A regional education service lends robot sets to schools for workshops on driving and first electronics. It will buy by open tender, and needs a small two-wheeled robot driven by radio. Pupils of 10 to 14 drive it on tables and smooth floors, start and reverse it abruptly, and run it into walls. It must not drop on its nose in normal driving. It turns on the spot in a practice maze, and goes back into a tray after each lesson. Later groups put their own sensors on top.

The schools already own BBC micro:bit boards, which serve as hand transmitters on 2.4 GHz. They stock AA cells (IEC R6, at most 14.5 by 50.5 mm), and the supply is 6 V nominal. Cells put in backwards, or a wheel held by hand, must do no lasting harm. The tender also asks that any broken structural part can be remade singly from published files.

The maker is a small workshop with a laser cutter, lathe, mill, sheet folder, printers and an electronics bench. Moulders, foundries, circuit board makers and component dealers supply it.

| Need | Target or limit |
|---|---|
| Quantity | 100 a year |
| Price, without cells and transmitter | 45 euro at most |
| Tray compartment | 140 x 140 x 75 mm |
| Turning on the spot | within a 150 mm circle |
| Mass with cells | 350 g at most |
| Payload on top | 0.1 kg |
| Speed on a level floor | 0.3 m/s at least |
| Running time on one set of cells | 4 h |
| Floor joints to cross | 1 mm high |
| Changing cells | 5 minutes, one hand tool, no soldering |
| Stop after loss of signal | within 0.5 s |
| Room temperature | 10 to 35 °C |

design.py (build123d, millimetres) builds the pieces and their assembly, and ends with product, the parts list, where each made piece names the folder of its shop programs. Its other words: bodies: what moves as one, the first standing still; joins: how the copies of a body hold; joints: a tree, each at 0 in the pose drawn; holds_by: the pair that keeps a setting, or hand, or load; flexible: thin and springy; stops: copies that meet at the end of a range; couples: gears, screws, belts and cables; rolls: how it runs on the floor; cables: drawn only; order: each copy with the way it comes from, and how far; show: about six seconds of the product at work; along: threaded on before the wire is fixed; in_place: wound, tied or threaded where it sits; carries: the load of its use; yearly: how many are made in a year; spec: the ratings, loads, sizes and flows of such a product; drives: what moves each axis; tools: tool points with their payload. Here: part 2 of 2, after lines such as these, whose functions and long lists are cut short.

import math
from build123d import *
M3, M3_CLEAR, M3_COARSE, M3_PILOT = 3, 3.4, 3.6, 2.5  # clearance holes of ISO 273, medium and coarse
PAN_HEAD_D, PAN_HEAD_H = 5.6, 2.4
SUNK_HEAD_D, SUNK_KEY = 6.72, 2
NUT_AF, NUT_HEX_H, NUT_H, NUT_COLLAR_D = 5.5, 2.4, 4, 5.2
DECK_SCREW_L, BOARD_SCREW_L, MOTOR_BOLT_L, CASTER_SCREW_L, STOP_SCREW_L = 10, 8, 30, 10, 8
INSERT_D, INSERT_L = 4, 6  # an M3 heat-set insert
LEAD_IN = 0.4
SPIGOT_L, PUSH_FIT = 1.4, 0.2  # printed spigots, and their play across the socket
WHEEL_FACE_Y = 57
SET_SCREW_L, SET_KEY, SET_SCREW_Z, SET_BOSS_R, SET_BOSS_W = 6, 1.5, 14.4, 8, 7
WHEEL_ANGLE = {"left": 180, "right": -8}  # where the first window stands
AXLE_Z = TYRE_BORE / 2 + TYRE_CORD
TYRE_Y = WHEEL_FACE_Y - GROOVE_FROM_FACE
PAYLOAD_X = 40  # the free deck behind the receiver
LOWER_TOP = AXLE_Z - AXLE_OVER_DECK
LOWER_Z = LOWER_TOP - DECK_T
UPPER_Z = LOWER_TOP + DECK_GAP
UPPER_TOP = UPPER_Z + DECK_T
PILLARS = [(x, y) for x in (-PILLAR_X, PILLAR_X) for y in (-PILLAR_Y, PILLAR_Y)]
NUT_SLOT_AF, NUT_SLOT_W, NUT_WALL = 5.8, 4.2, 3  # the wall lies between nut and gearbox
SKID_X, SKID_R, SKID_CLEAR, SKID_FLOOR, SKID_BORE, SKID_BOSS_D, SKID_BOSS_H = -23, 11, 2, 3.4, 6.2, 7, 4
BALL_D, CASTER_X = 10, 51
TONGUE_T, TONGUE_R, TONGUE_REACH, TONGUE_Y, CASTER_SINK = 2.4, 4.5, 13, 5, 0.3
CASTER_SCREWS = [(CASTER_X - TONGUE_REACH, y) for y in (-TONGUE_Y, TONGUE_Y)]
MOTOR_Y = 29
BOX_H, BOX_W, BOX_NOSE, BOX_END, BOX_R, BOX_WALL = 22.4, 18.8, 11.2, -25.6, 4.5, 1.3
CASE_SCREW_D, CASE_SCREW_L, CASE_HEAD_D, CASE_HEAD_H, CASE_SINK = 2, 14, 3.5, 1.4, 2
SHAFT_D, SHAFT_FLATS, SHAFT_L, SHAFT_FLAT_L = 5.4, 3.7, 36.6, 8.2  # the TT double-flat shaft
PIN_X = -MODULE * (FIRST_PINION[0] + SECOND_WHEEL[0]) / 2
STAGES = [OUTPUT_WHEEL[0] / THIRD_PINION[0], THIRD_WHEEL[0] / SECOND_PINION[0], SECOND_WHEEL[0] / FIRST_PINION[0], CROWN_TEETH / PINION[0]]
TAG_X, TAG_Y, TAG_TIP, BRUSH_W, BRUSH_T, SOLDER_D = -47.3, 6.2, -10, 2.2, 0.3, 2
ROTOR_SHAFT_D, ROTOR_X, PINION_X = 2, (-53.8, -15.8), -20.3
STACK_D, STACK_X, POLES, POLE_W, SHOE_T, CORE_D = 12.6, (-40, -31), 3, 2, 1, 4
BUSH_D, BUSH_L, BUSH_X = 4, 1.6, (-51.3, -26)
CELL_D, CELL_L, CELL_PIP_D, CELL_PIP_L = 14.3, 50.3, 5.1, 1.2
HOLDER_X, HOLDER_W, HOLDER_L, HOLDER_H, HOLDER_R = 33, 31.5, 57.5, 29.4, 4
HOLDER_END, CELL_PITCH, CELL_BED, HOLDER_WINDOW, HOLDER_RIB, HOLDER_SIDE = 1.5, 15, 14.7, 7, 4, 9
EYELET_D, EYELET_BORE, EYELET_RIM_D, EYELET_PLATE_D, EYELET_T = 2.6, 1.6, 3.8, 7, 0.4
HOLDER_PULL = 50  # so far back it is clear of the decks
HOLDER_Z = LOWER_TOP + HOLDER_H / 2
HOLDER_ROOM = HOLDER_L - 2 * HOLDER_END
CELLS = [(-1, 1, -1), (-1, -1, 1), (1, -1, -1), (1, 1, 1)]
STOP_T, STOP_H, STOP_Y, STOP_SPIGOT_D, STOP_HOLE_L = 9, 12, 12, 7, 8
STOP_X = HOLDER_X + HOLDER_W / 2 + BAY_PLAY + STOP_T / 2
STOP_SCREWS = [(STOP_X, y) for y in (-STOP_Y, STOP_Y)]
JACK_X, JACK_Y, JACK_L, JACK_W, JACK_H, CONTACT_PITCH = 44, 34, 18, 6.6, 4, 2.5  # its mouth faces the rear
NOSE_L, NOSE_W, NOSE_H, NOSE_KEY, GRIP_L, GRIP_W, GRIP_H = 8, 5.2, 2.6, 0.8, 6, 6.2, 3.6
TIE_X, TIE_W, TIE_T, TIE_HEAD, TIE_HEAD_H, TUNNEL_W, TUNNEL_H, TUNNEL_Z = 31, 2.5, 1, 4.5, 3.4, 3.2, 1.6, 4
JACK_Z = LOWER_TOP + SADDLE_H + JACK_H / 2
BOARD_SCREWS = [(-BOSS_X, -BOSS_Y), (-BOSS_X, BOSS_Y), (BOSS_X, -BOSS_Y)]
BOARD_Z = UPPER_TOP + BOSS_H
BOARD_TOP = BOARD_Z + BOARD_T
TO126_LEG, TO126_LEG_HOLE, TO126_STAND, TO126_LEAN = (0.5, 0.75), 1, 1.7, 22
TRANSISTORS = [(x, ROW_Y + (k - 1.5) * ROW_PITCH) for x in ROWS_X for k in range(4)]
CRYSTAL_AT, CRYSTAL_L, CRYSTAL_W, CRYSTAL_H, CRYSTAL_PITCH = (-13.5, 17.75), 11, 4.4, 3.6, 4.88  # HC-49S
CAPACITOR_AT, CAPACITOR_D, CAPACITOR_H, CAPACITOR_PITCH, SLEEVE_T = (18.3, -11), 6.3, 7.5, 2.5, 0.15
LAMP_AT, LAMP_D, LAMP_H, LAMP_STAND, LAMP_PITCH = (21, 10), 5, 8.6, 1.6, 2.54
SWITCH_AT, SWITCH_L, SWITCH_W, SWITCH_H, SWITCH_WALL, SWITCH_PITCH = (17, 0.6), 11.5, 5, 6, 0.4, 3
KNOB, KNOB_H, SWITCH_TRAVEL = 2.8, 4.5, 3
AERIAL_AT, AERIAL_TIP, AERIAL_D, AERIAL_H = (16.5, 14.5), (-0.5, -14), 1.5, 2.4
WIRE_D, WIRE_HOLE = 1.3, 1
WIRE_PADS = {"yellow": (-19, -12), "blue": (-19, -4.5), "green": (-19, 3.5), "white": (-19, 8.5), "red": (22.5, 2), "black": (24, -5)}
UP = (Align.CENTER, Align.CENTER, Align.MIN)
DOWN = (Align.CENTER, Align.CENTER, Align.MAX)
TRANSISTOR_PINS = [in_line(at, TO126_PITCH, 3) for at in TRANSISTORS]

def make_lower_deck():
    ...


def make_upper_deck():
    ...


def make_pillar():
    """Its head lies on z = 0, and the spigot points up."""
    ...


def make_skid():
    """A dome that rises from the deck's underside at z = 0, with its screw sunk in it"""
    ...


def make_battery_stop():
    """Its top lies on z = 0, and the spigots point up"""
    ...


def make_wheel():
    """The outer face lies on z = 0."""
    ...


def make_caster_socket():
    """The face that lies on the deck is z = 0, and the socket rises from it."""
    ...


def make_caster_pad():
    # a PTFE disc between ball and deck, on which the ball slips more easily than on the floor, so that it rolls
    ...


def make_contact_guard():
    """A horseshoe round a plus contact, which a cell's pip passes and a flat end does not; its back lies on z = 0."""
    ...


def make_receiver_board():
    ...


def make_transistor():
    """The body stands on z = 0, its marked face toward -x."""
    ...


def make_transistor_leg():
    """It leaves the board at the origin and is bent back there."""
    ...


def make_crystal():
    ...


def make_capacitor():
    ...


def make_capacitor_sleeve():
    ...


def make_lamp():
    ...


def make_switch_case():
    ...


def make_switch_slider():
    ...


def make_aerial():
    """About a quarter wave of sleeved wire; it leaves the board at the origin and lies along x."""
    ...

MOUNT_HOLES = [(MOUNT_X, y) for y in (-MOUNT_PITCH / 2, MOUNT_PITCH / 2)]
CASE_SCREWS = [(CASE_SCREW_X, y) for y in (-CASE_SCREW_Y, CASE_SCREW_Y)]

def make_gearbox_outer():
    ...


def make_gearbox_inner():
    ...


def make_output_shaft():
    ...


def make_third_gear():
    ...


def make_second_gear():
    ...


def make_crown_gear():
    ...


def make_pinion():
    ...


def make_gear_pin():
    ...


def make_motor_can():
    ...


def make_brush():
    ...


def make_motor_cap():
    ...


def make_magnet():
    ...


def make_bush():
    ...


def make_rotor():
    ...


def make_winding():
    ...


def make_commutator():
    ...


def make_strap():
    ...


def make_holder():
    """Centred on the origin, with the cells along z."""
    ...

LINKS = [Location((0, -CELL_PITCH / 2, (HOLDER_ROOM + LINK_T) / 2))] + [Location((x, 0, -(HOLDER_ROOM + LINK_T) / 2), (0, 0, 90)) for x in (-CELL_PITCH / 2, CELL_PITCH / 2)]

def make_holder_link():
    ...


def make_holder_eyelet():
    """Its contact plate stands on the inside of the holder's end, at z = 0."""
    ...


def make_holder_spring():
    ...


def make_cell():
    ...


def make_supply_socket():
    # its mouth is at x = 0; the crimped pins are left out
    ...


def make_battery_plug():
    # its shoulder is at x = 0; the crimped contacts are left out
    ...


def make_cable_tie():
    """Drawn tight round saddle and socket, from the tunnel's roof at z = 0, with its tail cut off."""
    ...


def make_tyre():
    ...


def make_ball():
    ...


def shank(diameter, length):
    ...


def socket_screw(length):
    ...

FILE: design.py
def pan_screw(diameter, length, head_d, head_h):
    with BuildPart() as screw:
        Cylinder(head_d / 2, head_h, align=UP)
        fillet(screw.edges().sort_by(Axis.Z)[-1], 0.55 * head_h)
        with BuildSketch(Plane.XZ, Plane.YZ):  # the cross recess
            Polygon((-0.27 * head_d, head_h), (0, 0.2 * head_h), (0.27 * head_d, head_h), align=None)
        extrude(amount=0.06 * head_d, both=True, mode=Mode.SUBTRACT)
        add(shank(diameter, length))
    return screw.part


def make_deck_screw():
    return socket_screw(DECK_SCREW_L)


def make_board_screw():
    return socket_screw(BOARD_SCREW_L)


def make_stop_screw():
    return socket_screw(STOP_SCREW_L)


def make_board_pan_screw():
    return pan_screw(M3, BOARD_SCREW_L, PAN_HEAD_D, PAN_HEAD_H)


def make_motor_bolt():
    return pan_screw(M3, MOTOR_BOLT_L, PAN_HEAD_D, PAN_HEAD_H)


def make_gearbox_screw():
    return pan_screw(CASE_SCREW_D, CASE_SCREW_L, CASE_HEAD_D, CASE_HEAD_H)


def make_caster_screw():
    with BuildPart() as screw:
        Cone(M3 / 2, SUNK_HEAD_D / 2, (SUNK_HEAD_D - M3) / 2, align=DOWN)
        add(shank(M3, CASTER_SCREW_L))
        with BuildSketch():
            RegularPolygon(SUNK_KEY / 2, 6, major_radius=False)
        extrude(amount=-1.2, mode=Mode.SUBTRACT)
    return screw.part


def make_set_screw():
    with BuildPart() as screw:
        add(shank(M3, SET_SCREW_L))
        with BuildSketch():
            RegularPolygon(SET_KEY / 2, 6, major_radius=False)
        extrude(amount=-2, mode=Mode.SUBTRACT)
    return screw.part


def make_insert():
    with BuildPart() as insert:
        Cylinder(INSERT_D / 2, INSERT_L, align=DOWN)
        Hole(M3 / 2)
    return insert.part


def make_nut():
    with BuildPart() as nut:
        Cylinder(NUT_AF / math.sqrt(3) + 0.1, NUT_HEX_H, align=UP)
        chamfer(nut.edges().filter_by(GeomType.CIRCLE), 0.45)
        with BuildSketch():
            RegularPolygon(NUT_AF / 2, 6, major_radius=False)
        extrude(amount=NUT_HEX_H, mode=Mode.INTERSECT)
        Cylinder(NUT_COLLAR_D / 2, NUT_H, align=UP)  # the collar holds the nylon ring
        fillet(nut.edges().sort_by(Axis.Z)[-1], 0.4)
        Hole(M3 / 2)
    return nut.part


# ---------------------------------------------------------------- places

SIDES = {"left": -1, "right": 1}
FLIP = Rot(180, 0, 0)
GEARMOTORS = [Location((0, s * MOTOR_Y, AXLE_Z), (-90 * s, 0, 0)) for s in SIDES.values()]
HOLDER = Location((HOLDER_X, 0, HOLDER_Z), (90, 0, 0))
CELL_BEDS = [Location((HOLDER_X + i * CELL_PITCH / 2, 0, HOLDER_Z + k * CELL_PITCH / 2), (-90 * plus, 0, 0)) for i, k, plus in CELLS]


def turned(stage, x=0):
    """The places of a gear on both sides, so many stages up from the wheel; the fourth is the rotor."""
    angles = [WHEEL_ANGLE[side] * math.prod(-ratio for ratio in STAGES[:stage]) for side in SIDES]
    return [at * Pos(x, 0, 0) * (Rot(a, 0, 0) if stage == 4 else Rot(0, 0, a)) for at, a in zip(GEARMOTORS, angles)]


def on_board(at, lift=0):
    return Pos(*at, BOARD_TOP + lift)


if __name__ == "__main__":
    pillar, wheel, tyre, set_screw, nut = make_pillar(), make_wheel(), make_tyre(), make_set_screw(), make_nut()
    deck_screw, board_screw, motor_bolt, caster_screw = make_deck_screw(), make_board_screw(), make_motor_bolt(), make_caster_screw()
    outer, inner, gearbox_screw, strap = make_gearbox_outer(), make_gearbox_inner(), make_gearbox_screw(), make_strap()
    can, cap, magnet, bush, brush = make_motor_can(), make_motor_cap(), make_magnet(), make_bush(), make_brush()
    rotor, winding, commutator, pinion = make_rotor(), make_winding(), make_commutator(), make_pinion()
    pin, crown, second, third, output = make_gear_pin(), make_crown_gear(), make_second_gear(), make_third_gear(), make_output_shaft()
    cell, link, eyelet, spring = make_cell(), make_holder_link(), make_holder_eyelet(), make_holder_spring()
    insert, stop_screw, guard = make_insert(), make_stop_screw(), make_contact_guard()
    transistor, leg = make_transistor(), make_transistor_leg()
    lean = Rot(0, TO126_LEAN, 0) * Pos(0, 0, TO126_STAND)
    aerial_way = math.degrees(math.atan2(AERIAL_TIP[1] - AERIAL_AT[1], AERIAL_TIP[0] - AERIAL_AT[0]))
    assembly = Compound(children=[
        Pos(0, 0, LOWER_Z) * make_lower_deck(),  # Lower deck-1
        Pos(0, 0, UPPER_Z) * make_upper_deck(),  # Upper deck-1
        *[Pos(x, y, UPPER_Z) * FLIP * pillar for x, y in PILLARS],  # Pillar
        *[Pos(x, y, LOWER_Z) * FLIP * deck_screw for x, y in PILLARS],  # Deck screw
        *[Pos(x, y, UPPER_TOP) * deck_screw for x, y in PILLARS],  # Deck screw
        Pos(SKID_X, 0, LOWER_Z - SKID_FLOOR) * FLIP * deck_screw,  # Deck screw-9
        Pos(SKID_X, 0, LOWER_Z) * FLIP * make_skid(),  # Skid-1
        *[at * Pos(0, 0, WHEEL_FACE_Y - MOTOR_Y) * FLIP * wheel for at in turned(0)],  # Wheel
        *[at * Pos(0, SHAFT_FLATS / 2 + SET_SCREW_L, WHEEL_FACE_Y - MOTOR_Y - SET_SCREW_Z) * Rot(-90, 0, 0) * set_screw for at in turned(0)],  # Set screw
        *[at * Pos(0, 0, TYRE_Y - MOTOR_Y) * tyre for at in turned(0)],  # Tyre
        Pos(CASTER_X, 0, LOWER_Z) * FLIP * make_caster_socket(),  # Caster socket-1
        Pos(CASTER_X, 0, BALL_D / 2) * make_ball(),  # Ball-1
        Pos(CASTER_X, 0, LOWER_Z) * FLIP * make_caster_pad(),  # Caster pad-1
        *[Pos(x, y, LOWER_TOP - CASTER_SINK) * caster_screw for x, y in CASTER_SCREWS],  # Caster screw
        *[Pos(x, y, LOWER_Z - TONGUE_T) * FLIP * nut for x, y in CASTER_SCREWS],  # Nut
        *[at * Pos(x, y, BOX_W / 2) * motor_bolt for at in GEARMOTORS for x, y in MOUNT_HOLES],  # Motor bolt
        *[at * Pos(x, y, -BOX_W / 2 - NUT_WALL) * FLIP * nut for at in GEARMOTORS for x, y in MOUNT_HOLES],  # Nut
        *[at * outer for at in GEARMOTORS],  # Gearbox outer half
        *[at * inner for at in GEARMOTORS],  # Gearbox inner half
        *[at * Pos(x, y, BOX_W / 2 - CASE_SINK) * gearbox_screw for at in GEARMOTORS for x, y in CASE_SCREWS],  # Gearbox screw
        *[at * strap for at in GEARMOTORS],  # Motor strap
        *[at * can for at in GEARMOTORS],  # Motor can
        *[at * cap for at in GEARMOTORS],  # Motor cap
        *[at * Rot(a, 0, 0) * magnet for at in GEARMOTORS for a in (0, 180)],  # Motor magnet
        *[at * Pos(x, 0, 0) * bush for at in GEARMOTORS for x in BUSH_X],  # Motor bush
        *[at * Pos(TAG_X, 0, 0) * Rot(0, 0, a) * brush for at in GEARMOTORS for a in (0, 180)],  # Motor brush
        *[at * rotor for at in turned(4)],  # Rotor
        *[at * Rot(360 * k / POLES, 0, 0) * winding for at in turned(4) for k in range(POLES)],  # Rotor winding
        *[at * commutator for at in turned(4)],  # Commutator
        *[at * Pos(PINION_X, 0, 0) * Rot(0, 90, 0) * pinion for at in turned(4)],  # Motor pinion
        *[at * Pos(PIN_X, 0, 0) * pin for at in GEARMOTORS],  # Gear pin
        *[at * crown for at in turned(3, PIN_X)],  # Crown gear
        *[at * second for at in turned(2)],  # Second gear
        *[at * third for at in turned(1, PIN_X)],  # Third gear
        *[at * output for at in turned(0)],  # Output shaft
        Pos(STOP_X, 0, LOWER_TOP + STOP_H) * FLIP * make_battery_stop(),  # Battery stop-1
        *[Pos(x, y, LOWER_TOP - SPIGOT_L) * FLIP * insert for x, y in STOP_SCREWS],  # Insert
        *[Pos(x, y, LOWER_Z) * FLIP * stop_screw for x, y in STOP_SCREWS],  # Stop screw
        Pos(JACK_X, JACK_Y, JACK_Z) * make_supply_socket(),  # Supply socket-1
        Pos(JACK_X, JACK_Y, JACK_Z) * make_battery_plug(),  # Battery plug-1
        Pos(TIE_X, JACK_Y, LOWER_TOP + TUNNEL_Z) * make_cable_tie(),  # Cable tie-1
        HOLDER * make_holder(),  # Cell holder-1
        *[HOLDER * at * link for at in LINKS],  # Holder link
        *[at * end * Pos(0, 0, -HOLDER_ROOM / 2) * eyelet for at in CELL_BEDS for end in (Pos(), FLIP)],  # Holder eyelet
        *[at * Pos(0, 0, EYELET_T - HOLDER_ROOM / 2) * spring for at in CELL_BEDS],  # Holder spring
        *[at * FLIP * Pos(0, 0, -HOLDER_ROOM / 2) * Rot(0, 0, 90 - 90 * level * plus) * guard for at, (_, level, plus) in zip(CELL_BEDS, CELLS)],  # Contact guard
        *[at * Pos(0, 0, HOLDER_ROOM / 2 - EYELET_T - CELL_L) * cell for at in CELL_BEDS],  # Cell
        Pos(0, 0, BOARD_Z) * make_receiver_board(),  # Receiver board-1
        *[on_board(at) * board_screw for at in BOARD_SCREWS[:2]],  # Board screw
        on_board(BOARD_SCREWS[2]) * make_board_pan_screw(),  # Board pan screw-1
        *[on_board(at) * lean * transistor for at in TRANSISTORS[:4]],  # PNP transistor
        *[on_board(at) * lean * transistor for at in TRANSISTORS[4:]],  # NPN transistor
        *[on_board(at) * leg for pins in TRANSISTOR_PINS[:4] for at in pins],  # PNP leg
        *[on_board(at) * leg for pins in TRANSISTOR_PINS[4:] for at in pins],  # NPN leg
        on_board(CRYSTAL_AT) * make_crystal(),  # Crystal-1
        on_board(CAPACITOR_AT) * make_capacitor(),  # Capacitor-1
        on_board(CAPACITOR_AT) * make_capacitor_sleeve(),  # Capacitor sleeve-1
        on_board(LAMP_AT, LAMP_STAND) * make_lamp(),  # LED-1
        on_board(SWITCH_AT) * make_switch_case(),  # Switch-1
        on_board(SWITCH_AT) * Pos(0, -SWITCH_TRAVEL / 2, 0) * make_switch_slider(),  # Switch slider-1
        on_board(AERIAL_AT) * Rot(0, 0, aerial_way) * make_aerial(),  # Aerial-1
    ])


# ---------------------------------------------------------------- wiring


def wire(colour, points, first, last):
    """A smooth run through the points, leaving along first and arriving along last."""
    ways = [first, *[Vector(b) - Vector(a) for a, b in zip(points, points[2:])], last]
    return {"d": WIRE_D, "finish": colour, "through": [["frame", [round(v, 2) for v in at], [round(v, 2) for v in Vector(way).normalized()]] for at, way in zip(points, ways)]}


def pad(name):
    return (*WIRE_PADS[name], BOARD_TOP)


def tag(side, level):
    return (TAG_X, SIDES[side] * (MOTOR_Y + TAG_TIP), AXLE_Z + level * TAG_Y)


def terminal(fore_or_aft):
    return (HOLDER_X + fore_or_aft * CELL_PITCH / 2, -HOLDER_L / 2 - EYELET_T, HOLDER_Z + CELL_PITCH / 2)


def contact(x, colour):
    """Where a supply wire enters the socket's or the plug's back."""
    return (x, JACK_Y + (CONTACT_PITCH / 2 if colour == "red" else -CONTACT_PITCH / 2), JACK_Z)


def twisted(core, phase):
    """One wire of the pair that winds about the core, a quarter turn from point to point."""
    path, points = Edge.make_spline([Vector(p) for p in core]), []
    steps = round(path.length / TWIST_LAY * 4)
    for k in range(steps + 1):
        way = path.tangent_at(k / steps)
        side = way.cross(Vector(TWIST_SIDE)).normalized()
        points.append(tuple(path.position_at(k / steps) + side.rotate(Axis((0, 0, 0), way), phase + 90 * k) * WIRE_D * 0.6))
    return points


TWIST_LAY, TWIST_SIDE = 22, (1, -1, 0.2)
# the receiver's pair drops through its hole in the upper deck and runs on beside the holder, clear of its way out
SUPPLY_CORE = [(34, 4.5, 57), (38.5, 13, 56), (40.5, 22, 55), (40.5, 30, 52.5), (40, 34, 46.8), (38, 34.5, 40.5), (33, 34, 36.8)]
# the holder's own pair runs along its back to the plug, and comes out with it
PACK_CORE = [(52, 22, 30), (51, 10, 32), (51, -2, 32), (51, -14, 31.5)]
# each motor wire arches off the board, drops through the wire hole and hangs in a loop
MOTOR_RUNS = {
    "yellow": [(-20.5, -11.5, 56), (-24.5, -10, 59), (-28, -7, 59.5), (-32.5, -3.5, 57), (-36, 0, 53), (-37, 1, 45), (-42.5, -2.5, 27), (-50.5, -6.5, 22.5), (-53.5, -1, 18.5), (-47.5, 3.5, 19), (-40.5, -2.5, 25.5), (-42.5, -10, 36), (-46, -14.5, 37)],
    "blue": [(-21.5, -4.5, 55.5), (-27, -4.5, 56), (-33.5, -4, 54.5), (-37.5, -4, 50.5), (-40, -4.5, 45.5), (-43.5, 0.5, 35.5), (-48, 5.5, 29), (-52, 3, 25), (-51.5, -3, 24), (-49, -6, 25), (-43.5, -8.5, 31), (-46.5, -14, 34.5), (-52, -16, 29.5), (-50.5, -16.5, 23)],
    "green": [(-21, 3.5, 56), (-25.5, 3.5, 59.5), (-32, 3.5, 62.5), (-39, 3, 62.5), (-42.5, 2, 58), (-42.5, 0, 50.5), (-41, -1.5, 44), (-38, -2, 29), (-40, -2.5, 20), (-42, 2, 16.5), (-45, 9, 17)],
    "white": [(-22, 7.5, 56), (-26.5, 5, 55.5), (-32, 1, 53), (-38, -2, 50), (-42, -4, 45), (-42.5, -5, 27), (-45, -4, 19), (-48.5, 0, 16.5), (-52, 6, 18), (-52.5, 12.5, 25.5), (-50.5, 15.5, 31.5)],
}
SUPPLY_RUNS = {
    "red": [(24.5, 1.5, 56), (30, 0.5, 57.5), *twisted(SUPPLY_CORE, 0), (24, 35.2, 35), (20, 35.2, 30.5), (21.5, 35.2, 26.5)],
    "black": [(25.5, -3, 56), (29, 0.5, 59), *twisted(SUPPLY_CORE, 180), (24, 32.8, 35), (20, 32.8, 30.5), (21.5, 32.8, 26.5)],
}
PACK_RUNS = {
    "red": [(55, 33.5, 26), (56, 28, 27.5), *twisted(PACK_CORE, 0), (51.5, -25, 28), (47, -31.5, 27), (36, -31.5, 31), (28, -31.5, 36)],
    "black": [(53, 31.5, 26), (54, 27.5, 27.5), *twisted(PACK_CORE, 180), (52, -25, 31), (48, -31.5, 31), (42.5, -32.5, 34)],
}

# ---------------------------------------------------------------- product

YELLOW = "#ffd632 plastic"
GEARMOTOR = "TT gearmotor 3-6 V 1.2 A stall, 1:48 gearbox"
HOLDER_UNIT = "battery holder 4 x AA, two by two, with leads"
SWITCH_UNIT = "miniature slide switch SPDT 50 V 0.5 A, 3 mm pitch"
CAPACITOR_UNIT = "electrolytic capacitor 220uF 10 V, 6.3 x 7.5"
PNP_UNIT, NPN_UNIT = "transistor B772 PNP 3 A, TO-126", "transistor D882 NPN 3 A, TO-126"

# the parts of one gearmotor, by what they turn with: copies, material, finish, grams
GEARMOTOR_PARTS = {
    "case": {
        "Gearbox outer half": (1, "ABS", "#fbc926 plastic", 2.9), "Gearbox inner half": (1, "ABS", "#fbc926 plastic", 3),
        "Gearbox screw": (2, "steel", "blackened steel", 0.35), "Gear pin": (1, "steel", "steel", 0.4), "Motor strap": (1, "PVC", "clear", 0.5),
        "Motor can": (1, "steel", "zinc steel", 6), "Motor cap": (1, "PA6", "black plastic", 0.9), "Motor magnet": (2, "ferrite", "dark grey paint", 2.2),
        "Motor bush": (2, "sintered bronze", "bronze", 0.1), "Motor brush": (2, "phosphor bronze", "copper", 0.08),
    },
    "rotor": {"Rotor": (1, "steel", "steel", 5), "Rotor winding": (3, "copper", "copper", 0.6), "Commutator": (1, "copper", "copper", 0.2), "Motor pinion": (1, "acetal (POM)", "white plastic", 0.06)},
    "crown gear": {"Crown gear": (1, "acetal (POM)", "white plastic", 0.4)},
    "second gear": {"Second gear": (1, "acetal (POM)", "white plastic", 0.8)},
    "third gear": {"Third gear": (1, "acetal (POM)", "white plastic", 0.6)},
    "wheel": {"Output shaft": (1, "acetal (POM)", "white plastic", 1.7)},
}


def copies(name, first, last=None):
    return [f"{name}-{k}" for k in range(first, (last or first) + 1)]


def gearmotor(n, *groups):
    """The copies of gearmotor n in those groups, or in all."""
    return [copy for group in groups or GEARMOTOR_PARTS for name, (count, *_) in GEARMOTOR_PARTS[group].items() for copy in copies(name, (n - 1) * count + 1, n * count)]


def printed(folder):
    return {"folder": folder, "material": "PLA", "finish": YELLOW}


def bought(name, material, finish, grams):
    return {"bought": name, "material": material, "finish": finish, "grams": grams}


def thread_forming(standard, length):
    """An M3 screw that forms its own thread in a printed pilot hole, whose grip locks it."""
    return {"bought": f"{standard} M3x{length}", "material": "steel", "finish": "zinc steel", "threads": [{"male": True, "d": M3, "pitch": -0.5, "from": [0, 0, 0], "to": [0, 0, -length]}]}


def put(names, way, travel=30):
    return {"put": names, "from": way, "travel": travel}


def transistor_parts(kind, n):
    return [f"{kind} transistor-{n}", *copies(f"{kind} leg", 3 * n - 2, 3 * n)]


ABOVE, BELOW, FRONT, REAR = [0, 0, 1], [0, 0, -1], [-1, 0, 0], [1, 0, 0]
SET_SCREW_WAYS = {side: [round(v, 3) for v in Plane(at).y_dir] for side, at in zip(SIDES, turned(0))}
DRIVE_SIDES = [(n, side, s) for n, (side, s) in enumerate(SIDES.items(), 1)]
HOLDER_PARTS = ["Cell holder-1", *copies("Holder link", 1, 3), *copies("Holder eyelet", 1, 8), *copies("Holder spring", 1, 4)]
SOLDERED = [*copies("PNP leg", 1, 12), *copies("NPN leg", 1, 12), "Crystal-1", "Capacitor-1", "LED-1", "Switch-1", "Aerial-1"]
TRAIN = [("wheel", 0), ("third gear", PIN_X), ("second gear", 0), ("crown gear", PIN_X)]

product = {
    "name": "XL two-wheel robot",
    "yearly": 100,
    "pieces": {
        "Lower deck": printed("lower_deck"),
        "Upper deck": printed("upper_deck"),
        "Pillar": printed("pillar"),
        "Wheel": printed("wheel"),
        "Caster socket": printed("caster_socket"),
        "Caster pad": {"folder": "caster_pad", "material": "PTFE", "finish": "white plastic"},
        "Skid": printed("skid"),
        "Battery stop": printed("battery_stop"),
        "Contact guard": printed("contact_guard"),
        "Receiver board": {"folder": "receiver_board", "material": "FR4", "finish": "#b3a287 plastic"},
        "Tyre": bought("O-ring 45 x 3 NBR 70, stretched", "rubber NBR", "black rubber", 1.3),
        "Ball": {"bought": f"BALL {BALL_D}"},
        "Deck screw": thread_forming("thread-forming socket cap screw DIN 7500 E", DECK_SCREW_L),
        "Board screw": thread_forming("thread-forming socket cap screw DIN 7500 E", BOARD_SCREW_L),
        "Board pan screw": thread_forming("thread-forming pan head screw DIN 7500 C", BOARD_SCREW_L),
        "Set screw": thread_forming("set screw DIN 913", SET_SCREW_L),
        "Motor bolt": {"bought": f"ISO7045 M3x{MOTOR_BOLT_L}", "finish": "zinc steel"},
        "Caster screw": {"bought": f"ISO10642 M3x{CASTER_SCREW_L}", "finish": "zinc steel"},
        "Stop screw": {"bought": f"ISO4762 M3x{STOP_SCREW_L}", "finish": "zinc steel"},
        "Insert": {"bought": f"INSERT M3x{INSERT_L}"},
        "Nut": {"bought": "ISO10511 M3", "finish": "zinc steel"},
        **{name: bought(GEARMOTOR, *rest) for group in GEARMOTOR_PARTS.values() for name, (_, *rest) in group.items()},
        "Supply socket": bought("socket JST RCY SYR-02T, 2 pole, 3 A", "PA6", "#c0281e plastic", 0.5),
        "Battery plug": bought("plug JST RCY SYP-02T-1, 2 pole, 3 A", "PA6", "#c0281e plastic", 0.35),
        "Cable tie": bought(f"cable tie {TIE_W} x 100", "PA6", "black plastic", 0.15),
        "Cell holder": bought(HOLDER_UNIT, "ABS", "black plastic", 12),
        "Holder link": bought(HOLDER_UNIT, "steel", "nickel", 0.2),
        "Holder eyelet": bought(HOLDER_UNIT, "brass", "brass", 0.2),
        "Holder spring": {**bought(HOLDER_UNIT, "spring steel", "nickel", 0.2), "flexible": True},
        "Cell": {"bought": "CELL AA", "grams": 23},
        "PNP transistor": bought(PNP_UNIT, "epoxy", "black plastic", 0.6),
        "NPN transistor": bought(NPN_UNIT, "epoxy", "black plastic", 0.6),
        "PNP leg": bought(PNP_UNIT, "copper", "tin", 0.013),
        "NPN leg": bought(NPN_UNIT, "copper", "tin", 0.013),
        "Crystal": bought("crystal 32 MHz 12 pF 20 ppm, HC-49S", "steel", "nickel", 0.5),
        "Capacitor": bought(CAPACITOR_UNIT, "aluminium", "aluminium", 0.4),
        "Capacitor sleeve": bought(CAPACITOR_UNIT, "PVC", "black plastic", 0.03),
        "LED": {"bought": f"LED {LAMP_D}", "finish": "#e0361a plastic"},

        "Switch": bought(SWITCH_UNIT, "steel", "nickel", 0.7),
        "Switch slider": bought(SWITCH_UNIT, "PA6", "black plastic", 0.15),
        "Aerial": bought("wire aerial 2.4 GHz, sleeved", "copper", "#d5d2d8 plastic", 0.1),
    },
    "bodies": {
        "frame": ["Lower deck-1"],
        **{f"{side} wheel": [f"Wheel-{n}", f"Tyre-{n}", f"Set screw-{n}", *gearmotor(n, "wheel")] for n, side, _ in DRIVE_SIDES},
        **{f"{side} {group}": gearmotor(n, group) for n, side, _ in DRIVE_SIDES for group in ("third gear", "second gear", "crown gear", "rotor")},
        "ball": ["Ball-1"],
        "slider": ["Switch slider-1"],
    },
    "joins": [
        *[[f"Tyre-{n}", f"Wheel-{n}", "press"] for n in (1, 2)],  # held in its groove by its own stretch of 7%
        *[[copy, "Battery stop-1", "press"] for copy in copies("Insert", 1, 2)],  # melted in
        *[[copy, "Cell holder-1", "glue"] for copy in copies("Contact guard", 1, 4)],  # by their backs, to its end walls
        ["Cable tie-1", "Lower deck-1", "tie"],
        ["Cable tie-1", "Supply socket-1", "tie"],
        ["Battery plug-1", "Supply socket-1", "snap"],
        *[[f"Motor pinion-{n}", f"Rotor-{n}", "press"] for n in (1, 2)],
        *[[copy, "Receiver board-1", "solder"] for copy in SOLDERED],
    ],
    "joints": [
        *[{"name": f"{side} {name}", "type": "hinge", "on": "frame", "moves": f"{side} {name}", "at": [x, s * MOTOR_Y, AXLE_Z], "axis": [0, 1, 0]} for _, side, s in DRIVE_SIDES for name, x in TRAIN],
        *[{"name": f"{side} rotor", "type": "hinge", "on": "frame", "moves": f"{side} rotor", "at": [BOX_END, s * MOTOR_Y, AXLE_Z], "axis": [s, 0, 0]} for _, side, s in DRIVE_SIDES],
        {"name": "caster", "type": "ball", "on": "frame", "moves": "ball", "at": [CASTER_X, 0, BALL_D / 2], "axis": [0, 1, 0]},
        {"name": "power", "type": "slide", "on": "frame", "moves": "slider", "at": [*SWITCH_AT, BOARD_TOP + SWITCH_H], "axis": [0, 1, 0], "range": [0, SWITCH_TRAVEL], "holds_by": ["Switch-1", "Switch slider-1"]},  # off at 0; its contacts and detent are left out
    ],
    "stops": [{"joint": "power", "at": at, "between": ["Switch slider-1", "Switch-1"]} for at in (0, SWITCH_TRAVEL)],
    "couples": [
        {"follows": f"{side} {follower}", "drive": f"{side} {driver}", "ratio": -ratio, "between": [f"{a}-{n}", f"{b}-{n}"]}
        for n, side, _ in DRIVE_SIDES
        for follower, driver, a, b, ratio in [
            ("third gear", "wheel", "Third gear", "Output shaft", STAGES[0]),
            ("second gear", "third gear", "Second gear", "Third gear", STAGES[1]),
            ("crown gear", "second gear", "Crown gear", "Second gear", STAGES[2]),
            ("rotor", "crown gear", "Motor pinion", "Crown gear", STAGES[3]),
        ]
    ],
    # at 6 V on the motor; the bridge takes some 0.4 V of that, and the tyres slip near the rated torque
    "drives": [{"joint": f"{side} wheel", "by": [f"Motor can-{n}", f"Rotor-{n}"], "rated": 0.03, "peak": 0.08, "speed": 1200} for n, side, _ in DRIVE_SIDES],
    "tools": [{"on": "Upper deck-1", "at": [PAYLOAD_X, 0, UPPER_TOP], "payload_kg": 0.1}],  # an estimate: a controller and sensors
    "carries": [{"on": ["Upper deck-1"], "newtons": 1}],
    "rolls": {"along": [-1, 0, 0], "wheels": [["left wheel", "Tyre-1"], ["right wheel", "Tyre-2"], ["caster.turn", "Ball-1"]]},
    # Rails. VBAT: four AA cells, 6 V, 0.4 A cruising and 2.3 A with both motors stalled, by the red and black leads (AWG 24) and the 3 A plug to J1.
    #   FUSED: VBAT behind F1, a resettable fuse that holds 1.5 A and trips at 3 A.
    #   SWITCHED: FUSED behind Q13, a 4 milliohm power MOSFET.
    #     The slide switch is the stop: it carries only the 0.6 mA that turns Q13 on, and cuts drives and radio together.
    #   VM: SWITCHED behind Q14, a like MOSFET that blocks reversed cells; it feeds both bridges, the LED and the regulator.
    #   VM_LEFT, VM_RIGHT: VM behind F2 and F3, which hold 0.5 A and trip at 1 A, and back up the cut-out in U1.
    #     U1 measures each bridge's current across 0.1 ohm, and cuts a motor that draws over 0.5 A for a second.
    #   +3V3: from U2, 20 mA, for U1, the nRF52810 radio controller.
    # Left motor, 1.2 A stalled: bridge Q1, Q2, Q5, Q6 (3 A each), J2; forward is yellow (upper tag) plus, blue minus.
    # Right motor, 1.2 A stalled: bridge Q3, Q4, Q7, Q8, J3; forward is white (upper tag) plus, green minus.
    #   It lies turned over, so its upper tag is the other brush, and both wheels roll the same way.
    # The hand transmitter is a BBC micro:bit. U1 ramps the speed over a second, which keeps the caster down, and stops when the signal is lost.
    # It has no brakes, encoders, sensors or fans; the motor wires are soldered, without plugs.
    "cables": [
        wire("#e6c21e plastic", [pad("yellow"), *MOTOR_RUNS["yellow"], tag("left", 1)], (-1, 0, 2), (0, -1, -1)),
        wire("#1c2496 plastic", [pad("blue"), *MOTOR_RUNS["blue"], tag("left", -1)], (-1, 0, 2), (1, -1, 0)),
        wire("#16806e plastic", [pad("green"), *MOTOR_RUNS["green"], tag("right", -1)], (-1, 0, 2), (0, 1, 0.5)),
        wire("white plastic", [pad("white"), *MOTOR_RUNS["white"], tag("right", 1)], (-1, 0, 2), (1, 1, 0)),
        wire("#d8341e plastic", [pad("red"), *SUPPLY_RUNS["red"], contact(JACK_X - JACK_L, "red")], ABOVE, REAR),
        wire("black plastic", [pad("black"), *SUPPLY_RUNS["black"], contact(JACK_X - JACK_L, "black")], (0.5, 0.5, 1), REAR),
        wire("#d8341e plastic", [contact(JACK_X + GRIP_L, "red"), *PACK_RUNS["red"], terminal(-1)], REAR, (-1, 1, 0)),
        wire("black plastic", [contact(JACK_X + GRIP_L, "black"), *PACK_RUNS["black"], terminal(1)], REAR, (0, 1, 1)),
    ],
    # motors and socket come with their wires on, which are soldered to the receiver just before it is screwed down
    # for new cells the last four steps are undone: the plug, two screws and the stop come off, and the holder slides out
    "order": [
        {"put": ["Lower deck-1"]},
        {"group": "caster", "steps": [{"put": ["Caster socket-1"]}, put(["Ball-1"], ABOVE, 15), put(["Caster pad-1"], ABOVE, 15)]},
        put(["@caster"], BELOW),
        put(copies("Caster screw", 1, 2), ABOVE),
        put(copies("Nut", 1, 2), BELOW),
        put(["Skid-1"], BELOW),
        put(["Deck screw-9"], BELOW),
        put(copies("Nut", 3, 6), FRONT, 15),
        *[step for n, _, s in DRIVE_SIDES for step in (
            put(gearmotor(n), ABOVE, 40),
            put(copies("Motor bolt", 2 * n - 1, 2 * n), [0, s, 0], 40),
        )],
        put(["Supply socket-1"], ABOVE),
        {"put": ["Cable tie-1"], "in_place": "tied"},
        put(copies("Pillar", 1, 4), ABOVE),
        put(copies("Deck screw", 1, 4), BELOW),
        put(["Upper deck-1"], ABOVE),
        put(copies("Deck screw", 5, 8), ABOVE),
        {"group": "receiver", "steps": [
            {"put": ["Receiver board-1"]},
            put(["Crystal-1"], ABOVE),
            *[put(transistor_parts(kind, n), ABOVE) for kind in ("NPN", "PNP") for n in range(1, 5)],
            put(["Switch-1", "Switch slider-1"], ABOVE),
            put(["Capacitor-1", "Capacitor sleeve-1"], ABOVE),
            put(["LED-1"], ABOVE),
            put(["Aerial-1"], ABOVE),
        ]},
        put(["@receiver"], ABOVE),
        put([*copies("Board screw", 1, 2), "Board pan screw-1"], ABOVE),
        *[step for n, side, s in DRIVE_SIDES for step in (
            {"group": f"{side} wheel", "steps": [{"put": [f"Wheel-{n}"]}, put([f"Tyre-{n}"], [0, s, 0], 20)]},
            put([f"@{side} wheel"], [0, s, 0]),
            put([f"Set screw-{n}"], SET_SCREW_WAYS[side]),
        )],
        {"group": "battery", "steps": [
            {"put": HOLDER_PARTS},
            *[{"put": [f"Contact guard-{n}"], "path": [[0, -2 * plus, 0], [0, 0, 30 * level]]} for n, (_, level, plus) in enumerate(CELLS, 1)],
            *[put([f"Cell-{n}"], [0, 0, level]) for n, (_, level, _) in enumerate(CELLS, 1)],
        ]},
        {"group": "stop", "steps": [{"put": ["Battery stop-1"]}, put(copies("Insert", 1, 2), BELOW, 10)]},
        put(["@battery"], REAR, HOLDER_PULL),
        {"put": ["@stop"], "path": [[0, 0, SPIGOT_L + LEAD_IN], [2 * STOP_T, 0, 0]]},
        put(copies("Stop screw", 1, 2), BELOW),
        put(["Battery plug-1"], REAR, 20),
    ],
    "show": [
        {"move": {"power": SWITCH_TRAVEL}, "seconds": 0.6},
        {"light": True, "seconds": 0.4},
        {"move": {"roll": 180}, "seconds": 2.5},
        {"move": {"roll": 0}, "seconds": 2.5},
    ],
    "spec": {"size": [132, 119, 65], "grams": 303, "volts": 6, "run_hours": 4},
}
